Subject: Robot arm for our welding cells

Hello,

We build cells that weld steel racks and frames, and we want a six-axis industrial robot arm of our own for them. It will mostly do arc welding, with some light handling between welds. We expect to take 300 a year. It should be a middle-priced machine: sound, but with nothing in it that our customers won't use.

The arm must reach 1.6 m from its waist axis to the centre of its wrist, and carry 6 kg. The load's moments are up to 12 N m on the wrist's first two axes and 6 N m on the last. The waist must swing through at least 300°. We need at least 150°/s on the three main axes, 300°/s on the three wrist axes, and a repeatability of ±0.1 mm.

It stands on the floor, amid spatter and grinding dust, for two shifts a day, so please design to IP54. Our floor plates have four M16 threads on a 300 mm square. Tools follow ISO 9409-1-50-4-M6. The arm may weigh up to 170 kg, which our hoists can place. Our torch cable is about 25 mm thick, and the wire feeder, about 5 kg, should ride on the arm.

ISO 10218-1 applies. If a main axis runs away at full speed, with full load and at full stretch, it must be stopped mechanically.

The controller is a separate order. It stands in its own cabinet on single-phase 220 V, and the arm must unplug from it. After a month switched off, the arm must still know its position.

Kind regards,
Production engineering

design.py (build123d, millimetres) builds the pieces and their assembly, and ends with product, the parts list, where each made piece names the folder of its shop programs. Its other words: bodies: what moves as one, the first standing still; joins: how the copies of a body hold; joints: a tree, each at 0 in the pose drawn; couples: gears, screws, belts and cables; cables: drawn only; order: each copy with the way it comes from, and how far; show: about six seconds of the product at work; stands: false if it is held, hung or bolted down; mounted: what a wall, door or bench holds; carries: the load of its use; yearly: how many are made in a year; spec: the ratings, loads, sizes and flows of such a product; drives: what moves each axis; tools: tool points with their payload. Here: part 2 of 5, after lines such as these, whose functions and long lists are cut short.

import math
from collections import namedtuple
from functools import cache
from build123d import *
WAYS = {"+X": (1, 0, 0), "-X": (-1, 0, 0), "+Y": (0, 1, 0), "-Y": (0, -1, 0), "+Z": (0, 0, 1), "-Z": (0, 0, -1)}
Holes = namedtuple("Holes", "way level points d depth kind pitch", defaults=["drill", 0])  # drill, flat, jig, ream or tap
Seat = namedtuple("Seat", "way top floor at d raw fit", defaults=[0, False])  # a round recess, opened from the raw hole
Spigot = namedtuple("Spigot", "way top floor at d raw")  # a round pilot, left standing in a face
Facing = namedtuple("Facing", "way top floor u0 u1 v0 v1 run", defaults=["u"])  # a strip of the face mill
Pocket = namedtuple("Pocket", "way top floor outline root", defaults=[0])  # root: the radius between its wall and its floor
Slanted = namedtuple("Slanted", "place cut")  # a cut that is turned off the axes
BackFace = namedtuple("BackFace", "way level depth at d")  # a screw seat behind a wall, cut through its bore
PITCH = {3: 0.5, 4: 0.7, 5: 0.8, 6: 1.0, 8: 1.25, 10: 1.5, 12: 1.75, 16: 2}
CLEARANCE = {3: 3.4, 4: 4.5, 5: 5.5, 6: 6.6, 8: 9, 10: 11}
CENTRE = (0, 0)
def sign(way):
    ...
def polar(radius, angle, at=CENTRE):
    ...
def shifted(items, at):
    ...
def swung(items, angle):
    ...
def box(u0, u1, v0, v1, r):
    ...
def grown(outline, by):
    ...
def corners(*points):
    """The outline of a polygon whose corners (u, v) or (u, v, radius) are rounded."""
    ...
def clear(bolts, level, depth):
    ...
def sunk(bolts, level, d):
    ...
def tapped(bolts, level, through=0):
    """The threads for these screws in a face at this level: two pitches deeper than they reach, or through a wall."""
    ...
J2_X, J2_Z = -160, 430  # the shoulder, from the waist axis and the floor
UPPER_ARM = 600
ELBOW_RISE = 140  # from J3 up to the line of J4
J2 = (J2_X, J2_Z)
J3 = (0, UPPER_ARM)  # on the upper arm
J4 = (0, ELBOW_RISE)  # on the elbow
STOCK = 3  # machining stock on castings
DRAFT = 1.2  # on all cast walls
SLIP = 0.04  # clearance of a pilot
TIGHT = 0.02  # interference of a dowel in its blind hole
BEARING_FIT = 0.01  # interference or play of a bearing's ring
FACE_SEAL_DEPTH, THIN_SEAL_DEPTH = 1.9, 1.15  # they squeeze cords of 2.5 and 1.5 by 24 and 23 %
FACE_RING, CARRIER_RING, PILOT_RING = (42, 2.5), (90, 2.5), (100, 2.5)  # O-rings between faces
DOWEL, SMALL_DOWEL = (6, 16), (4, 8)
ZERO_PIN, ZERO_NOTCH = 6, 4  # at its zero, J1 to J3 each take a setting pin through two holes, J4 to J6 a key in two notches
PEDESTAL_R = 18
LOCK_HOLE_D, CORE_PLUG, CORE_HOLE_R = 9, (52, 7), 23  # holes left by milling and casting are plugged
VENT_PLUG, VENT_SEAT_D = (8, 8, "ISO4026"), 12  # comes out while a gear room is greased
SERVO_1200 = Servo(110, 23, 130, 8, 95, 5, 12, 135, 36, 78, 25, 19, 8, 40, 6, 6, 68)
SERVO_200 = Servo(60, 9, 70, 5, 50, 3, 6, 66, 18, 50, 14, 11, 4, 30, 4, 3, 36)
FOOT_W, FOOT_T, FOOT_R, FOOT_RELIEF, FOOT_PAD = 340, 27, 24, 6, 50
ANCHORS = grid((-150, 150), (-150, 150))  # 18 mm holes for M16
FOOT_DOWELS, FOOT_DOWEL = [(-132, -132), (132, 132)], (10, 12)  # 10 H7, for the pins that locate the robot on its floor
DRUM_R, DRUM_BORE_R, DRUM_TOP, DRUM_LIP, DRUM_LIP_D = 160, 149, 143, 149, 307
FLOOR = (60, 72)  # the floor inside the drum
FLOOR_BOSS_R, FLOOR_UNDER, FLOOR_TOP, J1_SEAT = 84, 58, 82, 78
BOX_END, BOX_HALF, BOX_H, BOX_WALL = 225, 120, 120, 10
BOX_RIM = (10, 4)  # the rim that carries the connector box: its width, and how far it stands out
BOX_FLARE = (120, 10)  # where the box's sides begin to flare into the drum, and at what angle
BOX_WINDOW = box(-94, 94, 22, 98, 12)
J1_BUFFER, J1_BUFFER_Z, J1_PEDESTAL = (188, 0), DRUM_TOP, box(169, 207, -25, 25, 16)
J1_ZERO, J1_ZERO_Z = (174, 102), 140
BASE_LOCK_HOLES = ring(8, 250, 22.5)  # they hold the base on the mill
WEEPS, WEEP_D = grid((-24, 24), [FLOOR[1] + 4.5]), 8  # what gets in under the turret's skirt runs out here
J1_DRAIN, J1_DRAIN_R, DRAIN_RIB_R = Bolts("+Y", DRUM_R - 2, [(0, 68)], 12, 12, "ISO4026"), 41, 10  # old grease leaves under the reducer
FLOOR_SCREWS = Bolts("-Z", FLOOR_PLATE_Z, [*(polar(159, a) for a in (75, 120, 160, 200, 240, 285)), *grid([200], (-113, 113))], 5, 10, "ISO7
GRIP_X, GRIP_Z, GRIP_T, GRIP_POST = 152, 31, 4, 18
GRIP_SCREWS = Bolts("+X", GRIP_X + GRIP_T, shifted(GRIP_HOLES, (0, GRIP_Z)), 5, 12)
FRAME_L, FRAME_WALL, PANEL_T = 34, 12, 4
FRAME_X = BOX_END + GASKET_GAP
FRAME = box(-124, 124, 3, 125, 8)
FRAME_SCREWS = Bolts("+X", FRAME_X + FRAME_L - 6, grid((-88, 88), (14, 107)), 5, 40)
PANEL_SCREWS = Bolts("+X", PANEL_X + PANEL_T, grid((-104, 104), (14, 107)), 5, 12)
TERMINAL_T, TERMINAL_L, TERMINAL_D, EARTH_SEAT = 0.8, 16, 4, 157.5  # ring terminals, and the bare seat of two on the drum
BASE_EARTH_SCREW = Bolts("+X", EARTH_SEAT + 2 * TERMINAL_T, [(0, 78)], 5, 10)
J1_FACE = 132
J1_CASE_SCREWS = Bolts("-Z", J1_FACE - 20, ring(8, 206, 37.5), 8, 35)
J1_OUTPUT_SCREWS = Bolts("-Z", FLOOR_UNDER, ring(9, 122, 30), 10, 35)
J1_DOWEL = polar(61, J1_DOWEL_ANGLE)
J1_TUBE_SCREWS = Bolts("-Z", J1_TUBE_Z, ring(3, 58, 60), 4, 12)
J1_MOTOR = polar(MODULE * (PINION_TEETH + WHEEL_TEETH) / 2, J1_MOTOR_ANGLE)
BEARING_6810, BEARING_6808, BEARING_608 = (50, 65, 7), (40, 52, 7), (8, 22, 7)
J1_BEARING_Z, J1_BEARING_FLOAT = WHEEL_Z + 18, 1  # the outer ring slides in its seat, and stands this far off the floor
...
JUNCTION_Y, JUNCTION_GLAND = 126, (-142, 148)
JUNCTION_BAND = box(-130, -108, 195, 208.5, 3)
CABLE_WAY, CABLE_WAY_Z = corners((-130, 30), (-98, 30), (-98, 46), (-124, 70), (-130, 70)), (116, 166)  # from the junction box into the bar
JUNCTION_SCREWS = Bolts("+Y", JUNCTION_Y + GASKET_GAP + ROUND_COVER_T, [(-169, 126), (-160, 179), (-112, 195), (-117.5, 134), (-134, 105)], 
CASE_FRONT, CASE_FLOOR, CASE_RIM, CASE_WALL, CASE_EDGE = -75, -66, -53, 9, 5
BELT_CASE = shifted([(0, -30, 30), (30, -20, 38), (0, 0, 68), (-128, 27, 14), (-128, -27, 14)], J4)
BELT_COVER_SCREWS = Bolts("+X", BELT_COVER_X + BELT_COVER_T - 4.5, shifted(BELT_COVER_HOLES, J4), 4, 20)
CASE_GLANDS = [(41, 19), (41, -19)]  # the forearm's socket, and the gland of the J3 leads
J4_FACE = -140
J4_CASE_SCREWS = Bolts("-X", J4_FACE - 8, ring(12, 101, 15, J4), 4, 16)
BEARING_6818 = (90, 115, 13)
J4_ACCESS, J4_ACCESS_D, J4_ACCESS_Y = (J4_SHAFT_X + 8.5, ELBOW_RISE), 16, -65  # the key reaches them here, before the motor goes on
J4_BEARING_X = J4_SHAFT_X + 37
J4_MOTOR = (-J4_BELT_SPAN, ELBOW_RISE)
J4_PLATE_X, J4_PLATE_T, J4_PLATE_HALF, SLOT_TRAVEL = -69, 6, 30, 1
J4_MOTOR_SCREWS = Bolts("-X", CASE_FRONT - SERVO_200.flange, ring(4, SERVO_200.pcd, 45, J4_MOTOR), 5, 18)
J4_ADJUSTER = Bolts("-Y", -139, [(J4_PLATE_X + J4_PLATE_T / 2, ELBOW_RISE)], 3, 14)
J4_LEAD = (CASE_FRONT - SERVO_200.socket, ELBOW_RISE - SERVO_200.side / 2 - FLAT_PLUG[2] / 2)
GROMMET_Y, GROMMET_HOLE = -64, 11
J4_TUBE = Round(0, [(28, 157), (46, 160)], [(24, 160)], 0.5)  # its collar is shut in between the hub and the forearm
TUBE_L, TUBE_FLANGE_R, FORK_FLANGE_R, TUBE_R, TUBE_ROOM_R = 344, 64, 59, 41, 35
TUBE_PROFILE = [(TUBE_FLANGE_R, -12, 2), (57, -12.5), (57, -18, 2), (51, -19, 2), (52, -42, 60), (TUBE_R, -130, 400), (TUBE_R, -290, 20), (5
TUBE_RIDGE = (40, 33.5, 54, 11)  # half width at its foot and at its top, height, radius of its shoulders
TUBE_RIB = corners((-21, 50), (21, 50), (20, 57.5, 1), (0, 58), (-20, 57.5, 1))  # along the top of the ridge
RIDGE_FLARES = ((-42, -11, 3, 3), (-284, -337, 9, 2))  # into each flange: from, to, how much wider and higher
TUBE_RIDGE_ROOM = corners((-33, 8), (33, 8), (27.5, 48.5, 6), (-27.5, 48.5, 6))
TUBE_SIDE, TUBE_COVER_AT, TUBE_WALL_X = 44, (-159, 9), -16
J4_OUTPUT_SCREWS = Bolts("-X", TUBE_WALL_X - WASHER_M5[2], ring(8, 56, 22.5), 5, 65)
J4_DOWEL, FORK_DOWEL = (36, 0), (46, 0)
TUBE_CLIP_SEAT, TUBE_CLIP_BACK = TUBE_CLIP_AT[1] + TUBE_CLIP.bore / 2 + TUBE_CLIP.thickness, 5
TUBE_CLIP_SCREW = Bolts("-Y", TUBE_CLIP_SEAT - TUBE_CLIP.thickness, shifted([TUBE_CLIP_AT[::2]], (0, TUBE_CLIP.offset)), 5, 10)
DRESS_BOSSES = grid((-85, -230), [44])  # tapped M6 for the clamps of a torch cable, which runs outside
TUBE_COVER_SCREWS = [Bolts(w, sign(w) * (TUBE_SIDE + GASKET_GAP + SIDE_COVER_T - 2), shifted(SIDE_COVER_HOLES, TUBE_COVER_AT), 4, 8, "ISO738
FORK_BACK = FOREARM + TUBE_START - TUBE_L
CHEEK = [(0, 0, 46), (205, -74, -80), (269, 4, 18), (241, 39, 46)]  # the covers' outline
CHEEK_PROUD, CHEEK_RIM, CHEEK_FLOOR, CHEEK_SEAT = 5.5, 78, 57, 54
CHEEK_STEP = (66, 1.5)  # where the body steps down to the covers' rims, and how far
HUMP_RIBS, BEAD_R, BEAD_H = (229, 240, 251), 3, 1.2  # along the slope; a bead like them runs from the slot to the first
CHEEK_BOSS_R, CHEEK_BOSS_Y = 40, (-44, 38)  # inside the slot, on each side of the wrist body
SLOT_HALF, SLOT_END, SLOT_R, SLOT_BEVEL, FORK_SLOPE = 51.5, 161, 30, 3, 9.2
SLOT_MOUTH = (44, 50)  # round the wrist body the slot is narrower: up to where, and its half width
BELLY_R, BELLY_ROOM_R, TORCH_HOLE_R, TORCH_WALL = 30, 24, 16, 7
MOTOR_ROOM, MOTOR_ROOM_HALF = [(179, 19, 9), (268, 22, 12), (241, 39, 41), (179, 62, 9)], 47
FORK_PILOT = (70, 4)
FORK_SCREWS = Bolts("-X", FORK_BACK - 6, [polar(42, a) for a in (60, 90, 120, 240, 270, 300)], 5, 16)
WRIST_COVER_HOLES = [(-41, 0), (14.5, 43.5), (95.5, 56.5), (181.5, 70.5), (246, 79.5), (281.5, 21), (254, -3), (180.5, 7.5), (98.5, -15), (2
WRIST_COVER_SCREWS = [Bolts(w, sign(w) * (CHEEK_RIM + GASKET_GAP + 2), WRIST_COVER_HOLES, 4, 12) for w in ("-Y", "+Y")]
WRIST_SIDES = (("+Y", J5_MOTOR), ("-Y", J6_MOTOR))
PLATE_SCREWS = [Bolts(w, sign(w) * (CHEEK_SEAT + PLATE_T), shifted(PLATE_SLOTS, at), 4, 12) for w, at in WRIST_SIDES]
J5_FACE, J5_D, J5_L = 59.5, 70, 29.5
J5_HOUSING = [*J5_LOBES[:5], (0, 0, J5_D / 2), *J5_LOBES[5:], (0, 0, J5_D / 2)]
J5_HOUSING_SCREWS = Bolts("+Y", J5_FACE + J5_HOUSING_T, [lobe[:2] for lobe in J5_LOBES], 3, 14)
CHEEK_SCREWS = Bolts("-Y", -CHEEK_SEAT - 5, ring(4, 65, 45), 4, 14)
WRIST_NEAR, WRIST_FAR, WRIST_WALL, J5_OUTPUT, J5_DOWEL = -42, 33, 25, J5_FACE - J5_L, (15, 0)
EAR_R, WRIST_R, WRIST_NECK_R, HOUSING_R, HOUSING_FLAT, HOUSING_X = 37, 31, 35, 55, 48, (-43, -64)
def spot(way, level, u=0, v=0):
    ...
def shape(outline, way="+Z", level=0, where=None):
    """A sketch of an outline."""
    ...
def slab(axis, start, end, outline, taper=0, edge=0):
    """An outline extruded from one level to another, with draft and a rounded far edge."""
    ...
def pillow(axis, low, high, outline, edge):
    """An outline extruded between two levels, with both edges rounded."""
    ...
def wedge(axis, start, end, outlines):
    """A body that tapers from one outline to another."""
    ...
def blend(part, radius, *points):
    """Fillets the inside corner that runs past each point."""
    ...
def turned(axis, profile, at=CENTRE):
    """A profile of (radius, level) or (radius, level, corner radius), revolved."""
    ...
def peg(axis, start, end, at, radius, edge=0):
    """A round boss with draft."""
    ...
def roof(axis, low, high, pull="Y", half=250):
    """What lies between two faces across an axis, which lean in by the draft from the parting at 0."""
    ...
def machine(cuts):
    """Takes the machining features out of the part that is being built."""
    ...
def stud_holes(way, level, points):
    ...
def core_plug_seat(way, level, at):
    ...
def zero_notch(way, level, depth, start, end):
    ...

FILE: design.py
def seal_recess(way, level, at, size, raw, round_pilot=False, depth=FACE_SEAL_DEPTH):
    """The recess of an O-ring between two faces. The ring lies against its wall, or round a pilot with room to swell outward."""
    bore, cord = size
    return Seat(way, level, level - sign(way) * depth, at, bore + (2.5 if round_pilot else 2) * cord, raw)


def seal_groove(reducer, size):
    """The groove of an O-ring in the output face of a bought unit."""
    (bore, cord), end = size, reducer.output.outside[-1][1]
    return Spigot("+Z", end, end - THIN_SEAL_DEPTH, CENTRE, bore - 1, bore + 2 * cord)


def stop_face(top, floor, angle, face, side, inward, at=CENTRE):
    """The flank of a stop, cut along y with a round root. side: the way that it faces, 1 for anticlockwise."""
    outline = box(STOP_SPAN[0] - inward, STOP_SPAN[1] + 14, *sorted((face, face + 17 * side)), 8.2)
    return Pocket("+Y" if top > floor else "-Y", top, floor, shifted(swung(outline, angle), at), STOP_ROOT_R)


def stop_tooth(levels, foot, outlines):
    """A stop along y: its foot lies between the first two levels, and its tooth, with a blend all round, between the last two."""
    with BuildPart() as part:
        add(slab("Y", *levels[:2], foot, DRAFT))
        add(wedge("Y", *levels[1:], outlines))
        fillet(part.faces().filter_by(Axis.Y).sort_by(Axis.Y)[1].inner_wires()[0].edges(), STOP_BLEND)
    return part.part


def dowel_hole(way, level, at, tight=0, size=DOWEL):
    return Holes(way, level, [at], size[0] - tight, size[1] / 2 + 1, "ream")


# ---------------------------------------------------------------- base
@cache
def base_outside():
    half, end, side, (rim, proud) = FOOT_W / 2, BOX_END + STOCK + 2, BOX_HALF + 1, BOX_RIM
    flank = [(*polar(50, 180 - BOX_FLARE[1], (BOX_FLARE[0], side)), 8), (BOX_FLARE[0], side, 40), (end - 2, side, 8)]
    with BuildPart() as part:
        add(slab("Z", -STOCK, FOOT_T, box(-half, half, -half, half, FOOT_R), DRAFT, 3))
        add(peg("Z", 0, DRUM_LIP + STOCK, CENTRE, DRUM_R + 0.5))
        fillet(part.edges(Select.NEW), 5)
        add(slab("Z", -STOCK, BOX_H, corners(*flank, *[(x, -y, *r) for x, y, *r in flank[::-1]]), DRAFT, 5))
        blend(part, 4, (*polar(DRUM_R - 2, 23), BOX_H))
        add(slab("Z", -STOCK, BOX_H + proud, box(BOX_END - rim - 1, end, -side - proud, side + proud, 4), DRAFT, 1))
        blend(part, 2, (BOX_END - rim, 0, BOX_H))
        add(slab("Z", BOX_H - 2, J1_BUFFER_Z + STOCK, J1_PEDESTAL, DRAFT, 1))
        add(peg("Z", BOX_H - 2, J1_ZERO_Z + STOCK, J1_ZERO, 9, 1))
    return part.part


@cache
def base_rooms():
    """The reducer's well, and the cable room under it with the inside of the box"""
    under, top = FLOOR
    rib = slab("Y", J1_DRAIN_R + 20, DRUM_R, [(*J1_DRAIN.points[0], DRAIN_RIB_R)])
    half = GRIP_POST / 2
    posts = [slab("X", GRIP_X - GRIP_POST, GRIP_X, box(y - half, y + half, z - 2 * half, under + 8, 4)) for y, z in GRIP_SCREWS.points]
    with BuildPart() as well:
        add(turned("Z", [(0, FLOOR_TOP + STOCK), (FLOOR_BOSS_R, FLOOR_TOP + STOCK, 2), (FLOOR_BOSS_R + 4, top, 5),
                         (DRUM_BORE_R - 2, top, 6), (DRUM_BORE_R + 1, DRUM_LIP + 40), (0, DRUM_LIP + 40)]))
        add(peg("Z", J1_SEAT - 20, FLOOR_TOP + STOCK + 1, CENTRE, 17))
        add(peg("Z", FLOOR_TOP + STOCK + 1, J1_SEAT + STOCK, CENTRE, 72, 2))
        add(rib, mode=Mode.SUBTRACT)
    with BuildPart() as cellar:
        add(slab("Z", -40, BOX_H - BOX_WALL, box(100, BOX_END - BOX_WALL + 2, BOX_WALL + 1 - BOX_HALF, BOX_HALF - BOX_WALL - 1, 10), DRAFT, 5))
        add(turned("Z", [(0, under), (DRUM_R - 1, under, 5), (DRUM_R, BOX_H), (0, BOX_H)]), mode=Mode.SUBTRACT)
        add(turned("Z", [(0, -40), (DRUM_BORE_R + 3, -40), (DRUM_BORE_R, under, 6), (FLOOR_BOSS_R - 6, under, 4),
                         (FLOOR_BOSS_R - 10, FLOOR_UNDER - STOCK, 2), (17, FLOOR_UNDER - STOCK), (17, under - 2), (0, under - 2)]))
        add([rib, *posts], mode=Mode.SUBTRACT)
    return well.part, cellar.part


PAD_EDGE = FOOT_W / 2 - FOOT_PAD
BASE_JIG_CUTS = [
    Holes("+Z", FLOOR[1], BASE_LOCK_HOLES, LOCK_HOLE_D, FLOOR[1] - FLOOR[0] + 1),
    Holes("+Y", DRUM_R, WEEPS, WEEP_D, DRUM_R - DRUM_BORE_R + 12),
    Holes("+Y", DRUM_R, J1_DRAIN.points, 10.3, DRUM_R - J1_DRAIN_R + 2),
    tapped(J1_DRAIN, DRUM_R)._replace(depth=J1_DRAIN.length + 6),
    tapped(GRIP_SCREWS, GRIP_X),
]
BASE_CUTS = [
    Facing("-Z", -STOCK, 0, -175, BOX_END + 8, -175, 175),
    Facing("-Z", 0, FOOT_RELIEF, -175, BOX_END + 8, -PAD_EDGE - 2, PAD_EDGE + 2),
    Facing("-Z", 0, FOOT_RELIEF, -PAD_EDGE, PAD_EDGE, -175, 175, "v"),
    Facing("-Z", 0, FOOT_RELIEF, BOX_END - 45, BOX_END + 20, -128, 128, "v"),
    Seat("-Z", FLOOR_UNDER - STOCK, FLOOR_UNDER, CENTRE, 160, 32),
    Holes("-Z", 0, ANCHORS, 18, FOOT_T + 1),
    Holes("-Z", 0, FOOT_DOWELS, *FOOT_DOWEL, "ream"),
    tapped(FLOOR_SCREWS, FOOT_RELIEF),
    seal_recess("-Z", FLOOR_UNDER, CENTRE, FACE_RING, 32, True),
    tapped(J1_TUBE_SCREWS, FLOOR_UNDER),
    Seat("+Z", DRUM_LIP + STOCK, DRUM_LIP, CENTRE, 326, 292),
    Spigot("+Z", DRUM_LIP, DRUM_TOP, CENTRE, DRUM_LIP_D, 326),
    Seat("+Z", FLOOR_TOP + STOCK, FLOOR_TOP, CENTRE, 180, 140),
    Seat("+Z", FLOOR_TOP, J1_SEAT, CENTRE, 150, 32, True),
    seal_recess("+Z", J1_SEAT, CENTRE, CARRIER_RING, 32),
    Seat("+Z", J1_SEAT - FACE_SEAL_DEPTH, FLOOR_UNDER - 1, CENTRE, 42, 32, True),
    Pocket("+Z", J1_BUFFER_Z + STOCK, J1_BUFFER_Z, grown(J1_PEDESTAL, 2)),
    Seat("+Z", J1_ZERO_Z + STOCK, J1_ZERO_Z, J1_ZERO, 22),
    Holes("+Z", J1_ZERO_Z, [J1_ZERO], ZERO_PIN, 12, "ream"),
    Holes("+Z", J1_SEAT - FACE_SEAL_DEPTH, [(0, J1_DRAIN_R)], 7, J1_SEAT - FACE_SEAL_DEPTH - J1_DRAIN.points[0][1]),
    Holes("+Z", J1_SEAT, J1_OUTPUT_SCREWS.points, CLEARANCE[10], J1_SEAT - FLOOR_UNDER + 1),
    dowel_hole("+Z", J1_SEAT, J1_DOWEL, TIGHT),
    stud_holes("+Z", J1_BUFFER_Z, [J1_BUFFER]),
    *(Seat("+Z", FOOT_T, FOOT_T - 2, at, 32) for at in ANCHORS),
    Facing("+X", BOX_END + STOCK + 2, BOX_END, -128, 128, 0, 128),
    Pocket("+X", BOX_END, BOX_END - BOX_WALL - 3, BOX_WINDOW),
    tapped(FRAME_SCREWS, BOX_END, BOX_WALL + 3),
    Seat("+X", DRUM_R + 0.5, EARTH_SEAT, BASE_EARTH_SCREW.points[0], 2 * TERMINAL_L + 2),
    tapped(BASE_EARTH_SCREW, EARTH_SEAT, DRUM_R - DRUM_BORE_R),
]


def make_base():
    with BuildPart() as part:
        add(base_outside())
        add(base_rooms(), mode=Mode.SUBTRACT)
        machine(BASE_CUTS + BASE_JIG_CUTS)
    return part.part


@cache
def frame_casting():
    with BuildPart() as part:
        add(slab("X", -2, FRAME_L + 2, FRAME, DRAFT))
        with BuildPart(mode=Mode.SUBTRACT):
            add(slab("X", FRAME_L + 2, -2, box(-124 + FRAME_WALL, 124 - FRAME_WALL, 3 + FRAME_WALL, 125 - FRAME_WALL, 4), DRAFT))
            for y, z in PANEL_SCREWS.points:
                low, high = (0, z + 8) if z < 60 else (z - 8, 128)
                add(slab("X", -2, FRAME_L + 2, box(y - 25, y + 25, low, high, 5), DRAFT), mode=Mode.SUBTRACT)
    return part.part


FRAME_CUTS = [
    Facing("-X", -2, 0, -128, 128, 0, 128),
    Facing("+X", FRAME_L + 2, FRAME_L, -128, 128, 0, 128),
    Holes("+X", FRAME_L, FRAME_SCREWS.points, 9.5, FRAME_X + FRAME_L - FRAME_SCREWS.level, "flat"),
    clear(FRAME_SCREWS, FRAME_SCREWS.level - FRAME_X, FRAME_L - 5),
    tapped(PANEL_SCREWS._replace(level=PANEL_SCREWS.level - FRAME_X), FRAME_L),
]


def make_connector_box():
    with BuildPart() as part:
        add(frame_casting())
        machine(FRAME_CUTS)
    return part.part


# ---------------------------------------------------------------- turret
def tray_outline():
    """The rear tray under the hood: parallel sides, and an end that is round about the waist."""
    return [(100, -TRAY_HALF + 16, 16), *HOOD[4:7], (100, TRAY_HALF - 16, 16)]


@cache
def turret_outside():
    top, bottom = DECK + STOCK + 3, SKIRT_Z - STOCK - 3
    with BuildPart() as part:
        with BuildPart():
            add(turned("Z", [(0, bottom), (SKIRT_R, bottom), (SKIRT_R, RIM_Z - 2), (TURRET_R, RIM_Z), (TURRET_R, DECK - 3), (TURRET_R - 6, top), (0, top)]))
            with BuildPart():
                add(slab("Z", RIM_Z - 2, top, grown(tray_outline(), 1)))
                add(slab("Z", RIM_Z - 2, top, J1_MOTOR_PAD))
                add(roof("Z", RIM_Z - 1, top + 9), mode=Mode.INTERSECT)
            add(roof("Z", bottom, top - 0.1), mode=Mode.INTERSECT)
        add(turned("Z", [(0, J1_FACE - STOCK), (118, J1_FACE - STOCK), (118, RIM_Z), (0, RIM_Z)]))
        add(slab("Y", -150, MARK_PAD_Y - STOCK, MARK_PAD, 3, 1.5))
        add(slab("Y", TRAY_HALF - 16, J1_ZERO[1] + 10, box(J1_ZERO[0] - 10, J1_ZERO[0] + 10, DECK - 20, DECK + STOCK, 2), DRAFT))
        for end, edge in zip(COLUMN_Y, (9, 5)):
            add(slab("Y", 0, end, COLUMN, DRAFT, edge))
            add(slab("Y", 0, math.copysign(STOP_DOG_HALF, end), STOP_DOG, 2, 3))
        add(turned("Y", [(0, SHOULDER_NEAR), (SHOULDER_R - 1.5, SHOULDER_NEAR, 4), (SHOULDER_R, 0), (SHOULDER_R - 0.8, J2_FACE + STOCK), (0, J2_FACE + STOCK)], J2))
        add(stop_tooth((COLUMN_Y[1] - 6, J2_FOOT_Y, J2_BLOCK_Y + STOCK), J2_FOOT, (grown(J2_BLOCK, 0.7), J2_BLOCK)))
        add(slab("Y", 0, J2_FACE + STOCK, shifted(J2_ZERO_EAR, J2), DRAFT))
        add(peg("Y", COLUMN_Y[1] - 2, J2_FACE + STOCK, COLUMN_WINDOW, CORE_PLUG[0] / 2 + 6))
        blend(part, 6, (COLUMN_FOOT, COLUMN_Y[1], top - 1))
        with BuildLine(Plane.XZ) as path:
            FilletPolyline(*LOOP_PATH, radius=14)
        with BuildSketch(Plane(path.wire() @ 0, x_dir=(0, 1, 0), z_dir=path.wire() % 0)):
            Circle(LOOP_D / 2)
        sweep(path=path.wire())
    return part.part


@cache
def turret_rooms():
    """The gear room with the ring-shaped hollow round it and the inside of the column, and the shoulder's bore"""
    low, seat = J1_FACE - 30, J1_FACE - STOCK
    with BuildPart() as under:
        with BuildPart():
            add(turned("Z", [(0, low), (SKIRT_BORE_R, low), (SKIRT_BORE_R, DECK_UNDER + 2, 6), (GEAR_WALL_R, DECK_UNDER + 2, 6),
                             (GEAR_WALL_R, J1_FACE + 14, 4), (114, J1_FACE + 12, 3), (114, seat), (0, seat)]))
            add([slab("Z", J1_FACE, DECK, [(*at, 11)]) for at in J1_CASE_SCREWS.points], mode=Mode.SUBTRACT)
            add(slab("Z", PINION_ROOM_Z - 9, DECK, [(*J1_MOTOR, PINION_ROOM_R + 9)]), mode=Mode.SUBTRACT)
            add(slab("Y", -90, -TURRET_R, box(-7, 7, NIPPLE_AT[1] - 8, DECK, 6)), mode=Mode.SUBTRACT)
        add(turned("Z", [(0, seat), (GEAR_ROOM_R, seat), (GEAR_ROOM_R, DECK_UNDER, 4), (48, DECK_UNDER, 3), (46, J1_BEARING_Z - 2.5, 2), (0, J1_BEARING_Z - 2.5)]))
        add(slab("Z", PINION_ROOM_Z, DECK_UNDER, [(*J1_MOTOR, PINION_ROOM_R)]))
        add(slab("Z", DECK_UNDER - 5, 230, box(-150, -116, -34, 16, 10)))
        add(pillow("Y", COLUMN_Y[0] + COLUMN_WALL, COLUMN_Y[1] - COLUMN_WALL, COLUMN_ROOM, 4))
        add(slab("Y", 0, COLUMN_Y[1] + 40, [(*COLUMN_WINDOW, CORE_HOLE_R)]))
    with BuildPart() as bore:
        add(turned("Y", [(0, SHOULDER_NEAR - 30), (SHOULDER_RECESS_R, SHOULDER_NEAR - 30), (SHOULDER_RECESS_R, RING_SEAT - STOCK, 3), (47, RING_SEAT - STOCK),
                         (47, J2_WEB + STOCK), (72, J2_WEB + STOCK), (72, J2_FACE + 35), (0, J2_FACE + 35)], J2))
    return under.part, bore.part


SEAT_FRAMES = [Pos(J2_X, 0, J2_Z) * Rot(0, -angle, 0) for angle, _, _ in J2_SEATS]
TURRET_JIG_CUTS = [tapped(RING_SCREWS, RING_SEAT), *(Slanted(frame, tapped(screw, seat)) for frame, screw, (_, seat, _) in zip(SEAT_FRAMES, SLEEVE_SCREWS, J2_SEATS))]
TURRET_CUTS = [
    Seat("+Y", J2_FACE + STOCK, J2_FACE, J2, 206, 140),
    Seat("+Y", J2_FACE, J2_WEB, J2, 150, 92, True),
    Pocket("+Y", J2_BLOCK_Y + STOCK, J2_BLOCK_Y, grown(J2_BLOCK, 8)),
    *(stop_face(J2_BLOCK_Y, J2_FOOT_Y - 1.5, angle, seat, sign(way), 13, J2) for angle, seat, way in J2_SEATS),
    Seat("+Y", J2_FACE + STOCK, J2_FACE, (J2_X, J2_Z + J2_STOP_R - 5), 40),
    Holes("+Y", J2_FACE, shifted([J2_ZERO], J2), ZERO_PIN, J2_FACE + 1, "ream"),
    Seat("+Y", J2_FACE + STOCK, J2_FACE, COLUMN_WINDOW, CORE_PLUG[0] + 13, 2 * CORE_HOLE_R),
    core_plug_seat("+Y", J2_FACE, COLUMN_WINDOW),
    tapped(J2_CASE_SCREWS, J2_FACE),
    Seat("-Y", RING_SEAT - STOCK - 3, RING_SEAT, J2, 177, 92),
    seal_recess("-Y", RING_SEAT, J2, PILOT_RING, 92, True),
    Seat("-Y", RING_SEAT + FACE_SEAL_DEPTH, J2_WEB + STOCK + 1, J2, RING_PILOT, 92, True),
    Pocket("-Y", MARK_PAD_Y - STOCK, MARK_PAD_Y, grown(MARK_PAD, 6)),
    Holes("-Y", MARK_PAD_Y, [NIPPLE_AT], NIPPLE_THREAD[0], NIPPLE_THREAD[2] + 2, "tap", NIPPLE_THREAD[1]),
    Holes("-Y", MARK_PAD_Y, [NIPPLE_AT], 6, -MARK_PAD_Y - GEAR_ROOM_R + 1),
    Seat("-Z", J1_FACE - STOCK, J1_FACE, CENTRE, 232, 172),
    Spigot("-Z", SKIRT_Z - STOCK - 3, SKIRT_Z, CENTRE, 300, 342),
    Seat("-Z", J1_FACE, J1_FACE + 15, CENTRE, 182, 172, True),
    Seat("-Z", J1_BEARING_Z - 2.5, J1_BEARING_Z - 0.5, CENTRE, 96),
    Seat("-Z", J1_BEARING_Z - 0.5, J1_BEARING_Z + BEARING_6810[2] + J1_BEARING_FLOAT, CENTRE, BEARING_6810[1] + BEARING_FIT, 0, True),
    tapped(J1_CASE_SCREWS, J1_FACE),
    Holes("-Z", DECK_UNDER, LOCK_HOLES, LOCK_HOLE_D, DECK - DECK_UNDER + 7),
    Facing("+Z", DECK + STOCK + 3, DECK, DECK_FRONT, TRAY_R + 5, -TURRET_R - 5, TURRET_R + 5, "v"),
    Seat("+Z", DECK, DECK - J1_SEAL[2], CENTRE, J1_SEAL[1], 0, True),
    Seat("+Z", DECK - J1_SEAL[2], J1_BEARING_Z + BEARING_6810[2], CENTRE, 46),
    Seat("+Z", DECK, DECK - SERVO_1200.pilot - 0.5, J1_MOTOR, SERVO_1200.spigot, 0, True),
    Seat("+Z", DECK - SERVO_1200.pilot - 0.5, DECK_UNDER - 1, J1_MOTOR, 52),
    # The thread over the gear room is blind, so that no grease gets by.
    *(tapped(J1_MOTOR_SCREWS._replace(points=[at for at in J1_MOTOR_SCREWS.points if (math.hypot(*at) < GEAR_ROOM_R) == blind]), DECK, wall)
      for blind, wall in ((True, 0), (False, DECK - DECK_UNDER))),
    tapped(HOOD_SCREWS, DECK),
    tapped(GUARD_SCREWS, DECK),
    tapped(BRACKET_SCREWS, DECK),
    Holes("+Z", DECK, [J1_ZERO], ZERO_PIN, 21, "ream"),
    tapped(J1_VENT, DECK, DECK - DECK_UNDER),
    sunk(J2_VENT, J2_X - SHOULDER_R, VENT_SEAT_D),
    tapped(J2_VENT, J2_VENT.level),
    Holes("-X", J2_VENT.level, J2_VENT.points, 5, 57),
    Holes("-X", STOP_DOG[2][0] - STOP_DOG[2][2], STOP_DOG_HOLES, 8, 12, "tap", PITCH[8]),
]


def make_turret():
    with BuildPart() as part:
        add(turret_outside())
        add(turret_rooms(), mode=Mode.SUBTRACT)
        machine(TURRET_CUTS + TURRET_JIG_CUTS)
    return part.part

@cache
def hood_outside():
    with BuildPart() as part:
        add(slab("Z", DECK - 2, HOOD_TOP, HOOD, DRAFT, 4))
        add(peg("Z", HOOD_TOP - 5, RISER_Z + 2, CENTRE, RISER_FOOT / 2 + 0.5))
    return part.part


@cache
def hood_room():
    """The room round the top of the cable tube"""
    with BuildPart() as part:
        add(slab("Z", DECK - 25, HOOD_TOP - HOOD_WALL, grown(HOOD, 0.5 - HOOD_WALL), DRAFT, 2))
        for (x, y), angle in zip(HOOD_SCREWS.points, HOOD_BOSSES):
            add(slab("Z", HOOD_TOP, DECK - 26, [(x, y, 8.5), (*polar(18, angle, (x, y)), 16)], DRAFT), mode=Mode.SUBTRACT)
    return part.part


HOOD_CUTS = [
    Facing("-Z", DECK - 2, DECK, -45, TRAY_R + 5, -135, 95),
    sunk(HOOD_SCREWS, HOOD_TOP, 10),
    clear(HOOD_SCREWS, HOOD_SCREWS.level, HOOD_SCREWS.level - DECK + 1),
    Seat("+Z", RISER_Z + 2, RISER_Z, CENTRE, RISER_FOOT + 3),
    Seat("+Z", RISER_Z, RISER_SCREWS.level - 1, CENTRE, RISER_PILOT),
    clear(RISER_SCREWS._replace(way="+Z"), RISER_Z, RISER_Z - RISER_SCREWS.level + 1),
]


def make_hood():
    with BuildPart() as part:
        add(hood_outside())
        add(hood_room(), mode=Mode.SUBTRACT)
        machine(HOOD_CUTS)
    return part.part


# ---------------------------------------------------------------- upper arm
ARM_HUBS = ((CENTRE, J2_HUB_R, J2_OUTPUT, 130), (J3, J3_HUB_R, J3_OUTPUT, 94))  # centre, radius, seat, pilot


@cache
def arm_outside():
    with BuildPart() as part:
        add(slab("Y", ARM_PARTING, ARM_FAR, ARM, 3, 9))
        add(slab("Y", ARM_PARTING, ARM_SIDE, ARM, 12, 4))
        add(slab("Y", ARM_SIDE + 1, STEP_NEAR, STEP, 12, 3))
        add(slab("Y", STEP_NEAR + 1, BAND_NEAR, BAND, 14, 5))
        for at, r, _, _ in ARM_HUBS:
            add(turned("Y", [(0, ARM_NEAR - STOCK), (r - 9, ARM_NEAR - STOCK), (r - 1, ARM_NEAR + 8, 8), (r, ARM_PARTING),
                             (r - 0.5, ARM_PARTING + 6, 10), (HUB_TOP_R + 5, HUB_FAR - 3, 8), (HUB_TOP_R - 2, HUB_FAR + STOCK), (0, HUB_FAR + STOCK)], at))
        blend(part, 2.5, *ARM_BLENDS)
        add([stop_tooth((ARM_PARTING, BUTTRESS_Y[0], J2_LUG_Y), *lug) for lug in ((FRONT_BUTTRESS, FRONT_LUG), (REAR_BUTTRESS, REAR_LUG))])
        add(slab("Y", ARM_PARTING, BUTTRESS_Y[1], REAR_BUTTRESS, DRAFT, 3))
        add([Pos(0, 0, UPPER_ARM) * Rot(0, -angle, 0) * slab("Y", ARM_PARTING, LUG_Y, box(*J3_LUG_SPAN, -LUG_R - 1, LUG_R + 1, 5), DRAFT, 1.5) for angle in J3_LUGS])
        revolve(shape(J3_LUG_RIB, where=Plane(Pos(0, 0, UPPER_ARM) * Rot(0, -J3_LUGS[1], 0))), Axis((0, 0, UPPER_ARM), WAYS["+Y"]), J3_LUGS[1] - J3_LUGS[0])
        blend(part, STOP_BLEND, spot("Y", BAND_NEAR, *J3_LUG_ROOT))
        add(slab("Y", ARM_FAR - 2, HAND_HOLE_Y[1] + STOCK, [(*HAND_HOLE, HAND_HOLE_RIM_R)], 10))
        blend(part, 3, spot("Y", ARM_FAR, *polar(HAND_HOLE_RIM_R, 0, HAND_HOLE)))
    return part.part


@cache
def arm_recesses():
    """The reducers' seats as cast, each with a grease pocket"""
    return [peg("Y", ARM_NEAR - STOCK - 1, depth, at, r, 3) for at, _, seat, pilot in ARM_HUBS
            for depth, r in ((seat - STOCK, pilot / 2 - STOCK), (seat + GREASE_POCKET_DEPTH, GREASE_POCKET_R + 1))]


@cache
def arm_room():
    """The hollow that carries the harness from hub to hub"""
    with BuildPart() as part:
        add(slab("Y", HUB_FLOOR + STOCK, ARM_FAR - ARM_WALL, ARM_ROOM, 3, 4))
        add(slab("Y", HUB_FLOOR + STOCK, BAND_NEAR + ARM_WALL, BAND_ROOM, 10, 3))
        add(slab("Y", BAND_NEAR, CLIP_SEAT + 2, [(*bolts.points[0], 8) for bolts in (CLIP_SCREW, ARM_EARTH_SCREW)]), mode=Mode.SUBTRACT)
        add(peg("Y", BAND_NEAR, BAND_NEAR + 15, BAND_THREADS[1], 8, 3), mode=Mode.SUBTRACT)
        add(slab("Y", HAND_HOLE_Y[0], ARM_FAR, [(*HAND_HOLE, HAND_HOLE_RIM_R - 2)]), mode=Mode.SUBTRACT)
        for at, r, _, _ in ARM_HUBS:
            add(turned("Y", [(0, HUB_FLOOR + STOCK), (r - 8, HUB_FLOOR + STOCK, 5), (HUB_TOP_R - 2, HUB_FAR - 12, 4), (HUB_MOUTH_R, HUB_FAR - 12),
                             (HUB_MOUTH_R, HUB_FAR + 35), (0, HUB_FAR + 35)], at))
        add(slab("Y", HAND_HOLE_Y[0] - 1, ARM_FAR + 30, [(*HAND_HOLE, CORE_HOLE_R)]))
    return part.part


# The frame of each hub's nipple: on the joint's axis at the level of its drilling, with x toward the nipple.
NIPPLE_FRAMES = [Pos(spot("Y", seat + GREASE_DRILL_DEPTH, *at)) * Rot(0, -angle, 0) for (at, _, seat, _), angle in zip(ARM_HUBS, HUB_NIPPLE_ANGLES)]
GREASE_CUTS = [Slanted(frame, cut) for frame, (_, r, _, _) in zip(NIPPLE_FRAMES, ARM_HUBS) for (wide, outer), (narrow, inner) in [GREASE_DRILLS] for cut in (
    Holes("+X", r, [CENTRE], NIPPLE_THREAD[0], NIPPLE_THREAD[2] + 2, "tap", NIPPLE_THREAD[1]),
    Holes("+X", r, [CENTRE], wide, r - outer, "jig"),
    Holes("+X", outer, [CENTRE], narrow, outer - inner, "jig"))]
ARM_CUTS = [
    *(cut for (at, r, seat, pilot), bolts, dowel in zip(ARM_HUBS, (J2_OUTPUT_SCREWS, J3_OUTPUT_SCREWS), (J2_DOWEL, J3_DOWEL)) for cut in (
        Seat("-Y", ARM_NEAR - STOCK, ARM_NEAR, at, 2 * r - 8, pilot - 12),
        Seat("-Y", ARM_NEAR, seat, at, pilot, 2 * GREASE_POCKET_R, True),
        seal_recess("-Y", seat, at, FACE_RING, 2 * GREASE_POCKET_R),
        dowel_hole("-Y", seat, (at[0] + dowel[0], at[1])),
        Seat("+Y", HUB_FAR + STOCK, HUB_FAR, at, 2 * HUB_TOP_R + 8, 2 * HUB_MOUTH_R - 2),
        Spigot("+Y", HUB_FLOOR + STOCK, HUB_FLOOR, at, 28, 2 * HUB_MOUTH_R - 2),
        clear(bolts, HUB_FLOOR, HUB_FLOOR - seat + 1),
        Holes("+Y", HUB_CAP_Y, [at], HUB_CAP_SCREWS.d, HUB_FLOOR - seat + 5, "tap", PITCH[HUB_CAP_SCREWS.d]))),
    tapped(HUB_COVER_SCREWS, HUB_FAR),
    Seat("+Y", HAND_HOLE_Y[1] + STOCK, HAND_HOLE_Y[1], HAND_HOLE, 2 * HAND_HOLE_RIM_R + 2, 2 * CORE_HOLE_R),
    core_plug_seat("+Y", HAND_HOLE_Y[1], HAND_HOLE),
    Seat("+Y", HAND_HOLE_Y[1] - CORE_PLUG[1], CLIP_SEAT, HAND_HOLE, 2 * CORE_HOLE_R + 4),
    tapped(CLIP_SCREW, CLIP_SEAT),
    tapped(ARM_EARTH_SCREW, CLIP_SEAT),
    Holes("-Y", BAND_NEAR, BAND_THREADS, 6, 8, "tap", PITCH[6]),
    *(stop_face(J2_LUG_Y, BUTTRESS_Y[0] + 0.3, angle, face, math.copysign(1, face), 22) for angle, face in J2_LUG_FACES),
    Holes("-Y", J2_LUG_Y, [J2_ZERO], ZERO_PIN, 10, "ream"),
    Holes("-Y", LUG_Y, shifted([J3_ZERO], J3), ZERO_PIN, 10, "ream"),
]


def make_upper_arm():
    with BuildPart() as part:
        add(arm_outside())
        add([*arm_recesses(), arm_room()], mode=Mode.SUBTRACT)
        machine(ARM_CUTS + GREASE_CUTS)
    return part.part


# ---------------------------------------------------------------- elbow
def neck_rib(side):
    with BuildPart() as rib:
        add(slab("Y", 0, side * (NECK_HALF + NECK_RIB_H), box(0, NECK_RIB_L, -NECK_RIB_W / 2, NECK_RIB_W / 2, 0), DRAFT))
        fillet(rib.faces().sort_by(Axis.Y)[0 if side < 0 else -1].edges().sort_by(Axis.X)[-1], NECK_NOSE_R + NECK_RIB_H)
    return Pos(spot("Y", 0, *NECK_BOSS[:2])) * Rot(0, -NECK_RIB_ANGLE, 0) * rib.part


@cache
def elbow_outside():
    front = BARREL_FRONT - STOCK
    with BuildPart() as part:
        for side in (-1, 1):
            with BuildPart() as neck:
                add(slab("Y", 0, side * NECK_HALF, NECK, DRAFT))
                fillet(neck.faces().sort_by(Axis.Y)[0 if side < 0 else -1].edges().sort_by(SortBy.LENGTH)[-1], NECK_NOSE_R)
            for outline in (TOP_RAIL, *TOP_LUGS):
                add(slab("Y", 0, TOP_RAIL_Y - (outline is not TOP_RAIL) if side < 0 else 12, outline, DRAFT, 2))
            add(slab("Y", 0, J3_MOTOR_Y - STOCK if side < 0 else 16, box(-J3_BLOCK_HALF, J3_BLOCK_HALF, -J3_BLOCK_HALF, J3_BLOCK_HALF, 9), DRAFT, 2))
        with BuildPart():
            for x in FEEDER_RIBS:
                ends = [(x, side * (FEEDER_HALF - 6.4), 6.4) for side in (-1, 1)]
                add(slab("Z", ELBOW_RISE + 45, FEEDER_TOP + STOCK, [ends[0], (x, 0, 7), ends[1], (x, 0, 7)]))
            add(roof("Z", ELBOW_RISE, FEEDER_TOP + STOCK - 0.1), mode=Mode.INTERSECT)
        add(turned("Y", [(0, -26), (J3_BARREL_R - 0.6, -26, 5), (J3_BARREL_R, 0), (J3_BARREL_R - 0.8, J3_FACE + STOCK), (0, J3_FACE + STOCK)]))
        with BuildPart():
            add(turned("X", [(0, front - 2), (BARREL_R - 2, front - 2), (BARREL_R - 2, BARREL_FRONT + 9), (BARREL_R, BARREL_FRONT + 12),
                             (BARREL_R, -96), (BARREL_R + 1.5, CASE_FRONT - 1), (0, CASE_FRONT - 1)], J4))
            add(roof("X", front - 1.5, CASE_FRONT - 1.1), mode=Mode.INTERSECT)
        with BuildPart() as case:
            add(slab("X", CASE_FRONT - 8, CASE_RIM + 8, BELT_CASE))
            add(roof("X", CASE_FRONT - 5, CASE_RIM + 5), mode=Mode.INTERSECT)
            fillet([edge for edge in case.edges() if edge.bounding_box().max.X < CASE_FRONT and edge.bounding_box().size.Y > 1], CASE_EDGE)
        add(slab("Y", 0, JUNCTION_Y + STOCK, JUNCTION, DRAFT, 2))
        add(peg("Y", 0, -NECK_HALF - 4, NECK_BOSS[:2], NECK_BOSS[2] + 0.5, 2))
        add(peg("Y", 0, GROMMET_Y - 2, J4_LEAD, 11))
        blend(part, 4, *ELBOW_BLENDS)
        add([neck_rib(side) for side in (-1, 1)])
        add([slab("Y", 0, -NECK_HALF - height, outline, DRAFT, 1) for outline, height in ((NECK_BAND, NECK_RIB_H), (NECK_WEB, NECK_RIB_H + 1))])
        add(slab("Y", 0, JUNCTION_Y - 6, JUNCTION_BAND, DRAFT, 1))
        add(stop_tooth((0, NECK_HALF, J3_BUFFER_Y + STOCK), grown(J3_PEDESTAL, 4.5), (grown(J3_PEDESTAL, 0.6), J3_PEDESTAL)))
        add(slab("Y", 0, J3_FACE + STOCK, [(*J3_ZERO, 9), (*(c / 2 for c in J3_ZERO), 16)], DRAFT))
    return part.part


@cache
def elbow_rooms():
    """The barrel with belt room, junction box and neck, and the gear room of J3"""
    r, front, back = BARREL_ROOM
    with BuildPart() as barrel:
        add(turned("X", [(0, BARREL_FRONT - 40), (53, BARREL_FRONT - 40), (53, J4_FACE - STOCK), (42, J4_FACE - STOCK), (42, front), (r, front, 4),
                         (r, back, 4), (26, back), (26, CASE_FLOOR + 1), (0, CASE_FLOOR + 1)], J4))
        add(slab("X", CASE_RIM + 35, CASE_FLOOR, grown(BELT_CASE, -CASE_WALL), 0, 2.5))
        with BuildPart():
            add(slab("Y", 10, JUNCTION_Y - 12, grown(JUNCTION_MOUTH, 4), 0, 3))
            add(slab("Y", JUNCTION_Y - 13, JUNCTION_Y + 35, JUNCTION_MOUTH))
            add([slab("Y", 0, side * (NECK_HALF - 9), NECK_ROOM, 8, 0) for side in (-1, 1)])
            add(slab("Z", *CABLE_WAY_Z, CABLE_WAY))
            add(turned("X", [(0, BARREL_FRONT), (BARREL_R - 3, BARREL_FRONT), (BARREL_R - 3, front - 9), (r - 4, front), (0, front)], J4), mode=Mode.SUBTRACT)
            add(peg("Y", NECK_HALF, NECK_HALF - 17, J3_BUFFER, PEDESTAL_R), mode=Mode.SUBTRACT)
    with BuildPart() as gears:
        add(turned("Y", [(0, J3_MOTOR_Y - 35), (42, J3_MOTOR_Y - 35), (42, J3_MOTOR_Y + 12), (51, J3_MOTOR_Y + 12, 4), (53.5, 10), (53.5, J3_FACE + 35), (0, J3_FACE + 35)]))
    return barrel.part, gears.part


def slot(at, d):
    return [(at[0] - SLOT_TRAVEL, at[1], d / 2), (at[0] + SLOT_TRAVEL, at[1], d / 2)]


ELBOW_JIG_CUTS = [tapped(J4_CASE_SCREWS, J4_FACE, BARREL_ROOM[1] - J4_FACE - 2)]
ELBOW_CUTS = [
    Seat("+Y", J3_BUFFER_Y + STOCK, J3_FACE, CENTRE, 143, 104),
    Seat("+Y", J3_FACE, J3_FACE - 12, CENTRE, 113, 104, True),
    Pocket("+Y", J3_BUFFER_Y + STOCK, J3_BUFFER_Y, grown(J3_PEDESTAL[:3], 1)),
    Seat("+Y", J3_FACE + STOCK, J3_FACE, tuple(0.95 * c for c in J3_ZERO), 36),
    Holes("+Y", J3_FACE, [J3_ZERO], ZERO_PIN, J3_FACE + 1, "ream"),
    Pocket("+Y", JUNCTION_Y + STOCK, JUNCTION_Y, grown(JUNCTION, 1)),
    tapped(J3_CASE_SCREWS, J3_FACE),
    stud_holes("+Y", J3_BUFFER_Y, [J3_BUFFER]),
    tapped(JUNCTION_SCREWS, JUNCTION_Y),
    Pocket("-Y", J3_MOTOR_Y - STOCK, J3_MOTOR_Y, box(-62, 62, -62, 62, 11)),
    Seat("-Y", J3_MOTOR_Y, J3_MOTOR_Y + 13, CENTRE, SERVO_1200.spigot, 82, True),
    Pocket("-Y", -143, -68, box(CASE_FRONT - 22, CASE_FRONT, ELBOW_RISE - 70, ELBOW_RISE + 70, 10.5)),
    Seat("-Y", GROMMET_Y - 2, GROMMET_Y, J4_LEAD, 24),
    Holes("-Y", GROMMET_Y, [J4_LEAD], GROMMET_HOLE, 28),
    Seat("-Y", -BARREL_R - 2, J4_ACCESS_Y, J4_ACCESS, J4_ACCESS_D + 6),
    Holes("-Y", J4_ACCESS_Y, [J4_ACCESS], J4_ACCESS_D, 9),
    tapped(J3_MOTOR_SCREWS, J3_MOTOR_Y),
    sunk(J4_ADJUSTER, -142, 6.5),
    clear(J4_ADJUSTER, J4_ADJUSTER.level, 8),
    Seat("-X", BARREL_FRONT - STOCK - 1.5, BARREL_FRONT, J4, 134, 104),
    Seat("-X", BARREL_FRONT, BARREL_FRONT + BEARING_6818[2] + 1, J4, BEARING_6818[1] + SLIP, 104, True),
    Seat("-X", BARREL_FRONT + BEARING_6818[2] + 1, J4_FACE, J4, 112, 82),
    zero_notch("-X", BARREL_FRONT, 5, (BARREL_R - 2.5, ELBOW_RISE), (BARREL_R + 4, ELBOW_RISE)),
    Seat("-X", J4_FACE, BARREL_ROOM[1] + 1, J4, 90, 82, True),
    Facing("+X", CASE_RIM + 5, CASE_RIM, -145, 70, ELBOW_RISE - 61, ELBOW_RISE + 72),
    Pocket("+X", CASE_RIM, J4_PLATE_X, shifted(box(-J4_PLATE_HALF - 2.5, J4_PLATE_HALF + 2.5, -J4_PLATE_HALF - 1, J4_PLATE_HALF + 1, 6), J4_MOTOR)),
    Pocket("+X", J4_PLATE_X, CASE_FRONT - 1, slot(J4_MOTOR, SERVO_200.spigot + 0.2)),
    *(Pocket("+X", J4_PLATE_X, CASE_FRONT - 1, slot(at, CLEARANCE[5])) for at in J4_MOTOR_SCREWS.points),
    Seat("+X", CASE_FLOOR + 1, CASE_FLOOR - 0.5, J4, 72, 50),
    Seat("+X", CASE_FLOOR - 0.5, J4_BEARING_X, J4, BEARING_6810[1] - BEARING_FIT, 50, True),
    Seat("+X", J4_BEARING_X, BARREL_ROOM[2] - 1, J4, 59, 50),
    Holes("+X", CASE_FLOOR + 1, shifted(CASE_GLANDS, J4), 17, CASE_FLOOR - BARREL_ROOM[2] + 3),
    tapped(BELT_COVER_SCREWS, CASE_RIM),
    sunk(J3_VENT, J3_BARREL_R + 1, VENT_SEAT_D),
    tapped(J3_VENT, J3_VENT.level, 15),
    *(Pocket("+Z", FEEDER_TOP + STOCK, FEEDER_TOP, box(x - 11, x + 11, -46, 46, 10.5)) for x in FEEDER_RIBS),
    Holes("+Z", FEEDER_TOP, FEEDER_HOLES, 6, 10, "tap", PITCH[6]),
]


def make_elbow():
    with BuildPart() as part:
        add(elbow_outside())
        add(elbow_rooms(), mode=Mode.SUBTRACT)
        machine(ELBOW_CUTS + ELBOW_JIG_CUTS)
    return part.part


# ---------------------------------------------------------------- forearm tube
def ridge(wider=0, higher=0):
    foot, half, top, r = TUBE_RIDGE
    return corners((-foot - wider, 8), (foot + wider, 8), (half + wider, top + higher, r + wider), (0, top + higher + 1), (-half - wider, top + higher, r + wider))


@cache
def tube_outside():
    end = -TUBE_L - STOCK
    with BuildPart() as part:
        add(turned("X", [(0, STOCK + 1), (TUBE_FLANGE_R, STOCK + 1), *TUBE_PROFILE, (TUBE_PROFILE[-1][0], end - 1), (0, end - 1)]))
        add(roof("X", end - 0.5, STOCK + 0.5), mode=Mode.INTERSECT)
        add(slab("X", -10, -TUBE_L + 6, ridge()))
        add([slab("Y", 0, side * (TUBE_SIDE + STOCK), shifted(grown(SIDE_COVER, 3), TUBE_COVER_AT), 2) for side in (-1, 1)])
        blend(part, 3, *((TUBE_COVER_AT[0], side * 35, TUBE_R) for side in (-1, 1)))
        add([wedge("X", start, stop, (ridge(-1, -1), ridge(*more))) for start, stop, *more in RIDGE_FLARES])
        add(slab("X", -10, -TUBE_L + 6, TUBE_RIB))
        add([slab("Y", 20, TUBE_SIDE + STOCK, [(x, z, 6.5), (x, z - 10, 6.5)], DRAFT) for x, z in DRESS_BOSSES])
    return part.part


@cache
def tube_room():
    """The cable way, with a window under each side cover"""
    wall = TUBE_WALL_X - STOCK
    with BuildPart() as part:
        with BuildPart():
            add(turned("X", [(0, wall), (44, wall, 4), (45, -42, 50), (TUBE_ROOM_R, -130, 390), (TUBE_ROOM_R, -295, 30), (41, -TUBE_L + 26, 3),
                             (32, -TUBE_L + 18), (32, -TUBE_L - 45), (0, -TUBE_L - 45)]))
            add(slab("Y", 8 - TUBE_SIDE, TUBE_SIDE - 8, box(-400, 0, -60, 60, 0)), mode=Mode.INTERSECT)
        add(slab("X", wall - 3, -TUBE_L + 26, TUBE_RIDGE_ROOM))
        x, z = TUBE_CLIP_SCREW.points[0]
        add(slab("Y", TUBE_CLIP_SEAT, TUBE_CLIP_BACK, box(x - 8, x + 8, z - 7, 62, 6)), mode=Mode.SUBTRACT)
        add(slab("X", wall - 1, 40, [(0, 0, 17)]))
        add([slab("Y", side * (TUBE_CLIP_BACK + 10), side * (TUBE_SIDE + 25), shifted(SIDE_WINDOW, TUBE_COVER_AT)) for side in (-1, 1)])
    return part.part


TUBE_CUTS = [
    *(cut for bolts in TUBE_COVER_SCREWS for cut in (
        Pocket(bolts.way, sign(bolts.way) * 53, sign(bolts.way) * TUBE_SIDE, shifted(grown(SIDE_COVER, 3), TUBE_COVER_AT)),
        tapped(bolts, sign(bolts.way) * TUBE_SIDE))),
    tapped(TUBE_CLIP_SCREW._replace(way="+Y"), TUBE_CLIP_BACK, TUBE_CLIP_BACK - TUBE_CLIP_SEAT),
    *(Seat("+Y", TUBE_SIDE + STOCK, TUBE_SIDE, at, 16) for at in DRESS_BOSSES),
    Holes("+Y", TUBE_SIDE, DRESS_BOSSES, 6, 9, "tap", PITCH[6]),
    Seat("+X", STOCK + 1, 0, CENTRE, 132, 32),
    Seat("+X", 0, -4, CENTRE, 86, 32, True),
    Seat("+X", -4, -7, CENTRE, J4_TUBE.outside[1][0] + 0.1, 32, True),
    Seat("+X", -7, TUBE_WALL_X - STOCK - 1, CENTRE, 40, 32),
    BackFace("+X", TUBE_WALL_X, 6, CENTRE, 67),
    zero_notch("+X", 0, 5, (TUBE_FLANGE_R - 0.5, 0), (TUBE_FLANGE_R + 6, 0)),
    Holes("+X", -4, J4_OUTPUT_SCREWS.points, CLEARANCE[5], -TUBE_WALL_X - 3),
    dowel_hole("+X", -4, J4_DOWEL, TIGHT),
    Seat("-X", -TUBE_L - STOCK - 1, -TUBE_L, CENTRE, 128, 62),
    Seat("-X", -TUBE_L, -TUBE_L + 22, CENTRE, FORK_PILOT[0], 62, True),
    tapped(FORK_SCREWS._replace(level=FORK_SCREWS.level - FORK_BACK - TUBE_L), -TUBE_L),
    dowel_hole("-X", -TUBE_L, FORK_DOWEL, TIGHT),
]


def make_forearm_tube():
    with BuildPart() as part:
        add(tube_outside())
        add(tube_room(), mode=Mode.SUBTRACT)
        machine(TUBE_CUTS)
    return part.part


# ---------------------------------------------------------------- fork
@cache
def fork_outside():
    back, (step_y, step), bead = FORK_BACK + FORK_PILOT[1] + 2, CHEEK_STEP, CHEEK[0][2] + CHEEK_PROUD + BEAD_H - BEAD_R
    with BuildPart() as part:
        for side in (-1, 1):
            add(slab("Y", 0, side * step_y, grown(CHEEK, CHEEK_PROUD), DRAFT, 1))
            add(slab("Y", 0, side * (CHEEK_RIM + STOCK), grown(CHEEK, CHEEK_PROUD - step), DRAFT, 4.5))
            add([slab("Y", 0, side * (step_y - 2), swung([(u, bead, BEAD_R)], FORK_SLOPE), DRAFT, 1) for u in HUMP_RIBS])
        add(Rot(0, -FORK_SLOPE, 0) * slab("X", SLOT_END, HUMP_RIBS[0], [(0, bead - 0.2, BEAD_R)]))
        add(turned("X", [(0, SLOT_END - 10), (BELLY_R, SLOT_END - 9), (BELLY_R, FORK_BACK - 30, 30), (BELLY_R + 4, FORK_BACK - 14, 2),
                         (FORK_FLANGE_R, FORK_BACK - 11, 3), (FORK_FLANGE_R, back + 2), (0, back + 2)]))
        add(roof("X", -100, back + 1), mode=Mode.INTERSECT)
    return part.part


@cache
def fork_trays():
    """The belt rooms in the two cheeks, with the bosses of the cover screws"""
    trays = []
    for side in (-1, 1):
        with BuildPart() as tray:
            add(slab("Y", side * (CHEEK_RIM + STOCK + 1), side * CHEEK_FLOOR, grown(CHEEK, -3.5), 2, 2.5))
            add([peg("Y", side * (CHEEK_FLOOR - 1), side * (CHEEK_RIM + STOCK + 2), at, 4.6) for at in WRIST_COVER_HOLES], mode=Mode.SUBTRACT)
            if side > 0:
                add(slab("Y", CHEEK_FLOOR - 1, J5_FACE + 2, [(0, 0, CHEEK[0][2] - 1)]), mode=Mode.SUBTRACT)
        trays.append(tray.part)
    return trays

@cache
def fork_rooms():
    """The slot between the cheeks, and the motor room with the way of a tool's air or sensor line."""
    gap = lambda start, end, by=0: corners((start, -SLOT_HALF - by), (end + by, -SLOT_HALF - by, SLOT_R + by), (end + by, SLOT_HALF + by, SLOT_R + by), (start, SLOT_HALF + by))
    top, slope = CHEEK[0][2] + CHEEK_PROUD, math.radians(FORK_SLOPE)
    mouth = gap(-30, (SLOT_END + top * math.sin(slope)) / math.cos(slope), SLOT_BEVEL + 2)
    with BuildPart() as part:
        add(slab("Z", -80, 110, gap(-85, SLOT_END)))
        add([slab("Y", side * (SLOT_HALF + 1), side * SLOT_MOUTH[1], box(-90, SLOT_MOUTH[0], -90, 120, 0)) for side in (-1, 1)], mode=Mode.SUBTRACT)
        add(Rot(0, -FORK_SLOPE, 0) * slab("Z", top + 1, top - SLOT_BEVEL - 4, mouth, 45))
        add([peg("Y", math.copysign(SLOT_HALF + 1, y), y, CENTRE, CHEEK_BOSS_R, 2) for y in CHEEK_BOSS_Y], mode=Mode.SUBTRACT)
        add([slab("Y", 0, end, [(0, 0, r)]) for end, r in ((-CHEEK_FLOOR, 25), (J5_FACE + 2, J5_D / 2 - STOCK))])
        add(pillow("Y", -MOTOR_ROOM_HALF, MOTOR_ROOM_HALF, MOTOR_ROOM, 3))
        add(turned("X", [(0, SLOT_END - 20), (TORCH_HOLE_R, SLOT_END - 20), (TORCH_HOLE_R, SLOT_END + TORCH_WALL), (BELLY_ROOM_R, SLOT_END + TORCH_WALL, 3),
                         (BELLY_ROOM_R, FORK_BACK + 45), (0, FORK_BACK + 45)]))
    return part.part


FORK_CUTS = [
    *(cut for (w, at), covers, plate in zip(WRIST_SIDES, WRIST_COVER_SCREWS[::-1], PLATE_SCREWS) for s in [sign(w)] for cut in (
        Facing(w, s * (CHEEK_RIM + STOCK), s * CHEEK_RIM, -55, FORK_BACK + 5, -55, 95),
        Pocket(w, s * CHEEK_RIM, s * CHEEK_SEAT, shifted(box(-34, 34, -22, 22, 8), at)),
        Pocket(w, s * CHEEK_RIM, s * (MOTOR_ROOM_HALF - 1), shifted(corners((-22, -21, 4.5), (-11, -21), (-11, -30, 4.5), (11, -30, 4.5), (11, -21), (22, -21, 4.5), (22, 21, 4.5), (-22, 21, 4.5)), at)),
        tapped(covers, s * CHEEK_RIM),
        tapped(plate, s * CHEEK_SEAT))),
    Seat("-Y", -CHEEK_RIM, -CHEEK_SEAT, CENTRE, 75),
    Seat("-Y", -CHEEK_SEAT, CHEEK_BOSS_Y[0] + 1, CENTRE, 56, 0, True),
    tapped(CHEEK_SCREWS, -CHEEK_SEAT, CHEEK_SEAT + CHEEK_BOSS_Y[0] + 0.5),
    Pocket("+Y", CHEEK_RIM, J5_FACE, grown(J5_HOUSING, 0.7)),
    Seat("+Y", J5_FACE, CHEEK_BOSS_Y[1] - 1, CENTRE, J5_D, J5_D - 2 * STOCK - 2, True),
    tapped(J5_HOUSING_SCREWS, J5_FACE),
    zero_notch("-X", -CHEEK[0][2] - CHEEK_PROUD, 3, (SLOT_MOUTH[1] - 2, 0), (SLOT_MOUTH[1] + 6, 0)),
    Seat("+X", FORK_BACK + FORK_PILOT[1] + 3.5, FORK_BACK + FORK_PILOT[1], CENTRE, 132, 46),
    Spigot("+X", FORK_BACK + FORK_PILOT[1], FORK_BACK, CENTRE, FORK_PILOT[0] - SLIP, 132),
    Seat("+X", FORK_BACK + FORK_PILOT[1], FORK_BACK - 13, CENTRE, 56, 46),
    Holes("+X", FORK_BACK, FORK_SCREWS.points, CLEARANCE[5], 8),
    dowel_hole("+X", FORK_BACK, FORK_DOWEL),
    sunk(FORK_SCREWS, SLOT_END - 1, 10),
]


def make_fork():
    with BuildPart() as part:
        add(fork_outside())
        add([*fork_trays(), fork_rooms()], mode=Mode.SUBTRACT)
        machine(FORK_CUTS)
    return part.part


# ---------------------------------------------------------------- wrist body
@cache
def wrist_casting():
    near, far, (back, front) = WRIST_NEAR - 2, WRIST_FAR + 2, HOUSING_X
    with BuildPart() as part:
        add(turned("Y", [(0, near - 1), (EAR_R, near - 1), (EAR_R, -27, 2), (WRIST_R, -24, 3), (WRIST_R, 22, 3), (EAR_R, 25, 2), (EAR_R, far + 1), (0, far + 1)]))
        add(roof("Y", near - 0.9, far + 0.9, "Z"), mode=Mode.INTERSECT)
        add(turned("X", [(0, 0), (WRIST_R - 3, 0), (WRIST_NECK_R, -28, 10), (WRIST_NECK_R, back - 2), (0, back - 2)]))
        with BuildPart():
            add(turned("X", [(0, back + 1), (HOUSING_R - 4, back + 1), (HOUSING_R, back - 3), (HOUSING_R, front - 4), (0, front - 4)]))
            add(roof("X", front - 3.3, back, "Z"), mode=Mode.INTERSECT)
            add(roof("Y", -HOUSING_FLAT - STOCK, HOUSING_FLAT + STOCK, "Z"), mode=Mode.INTERSECT)
    return part.part
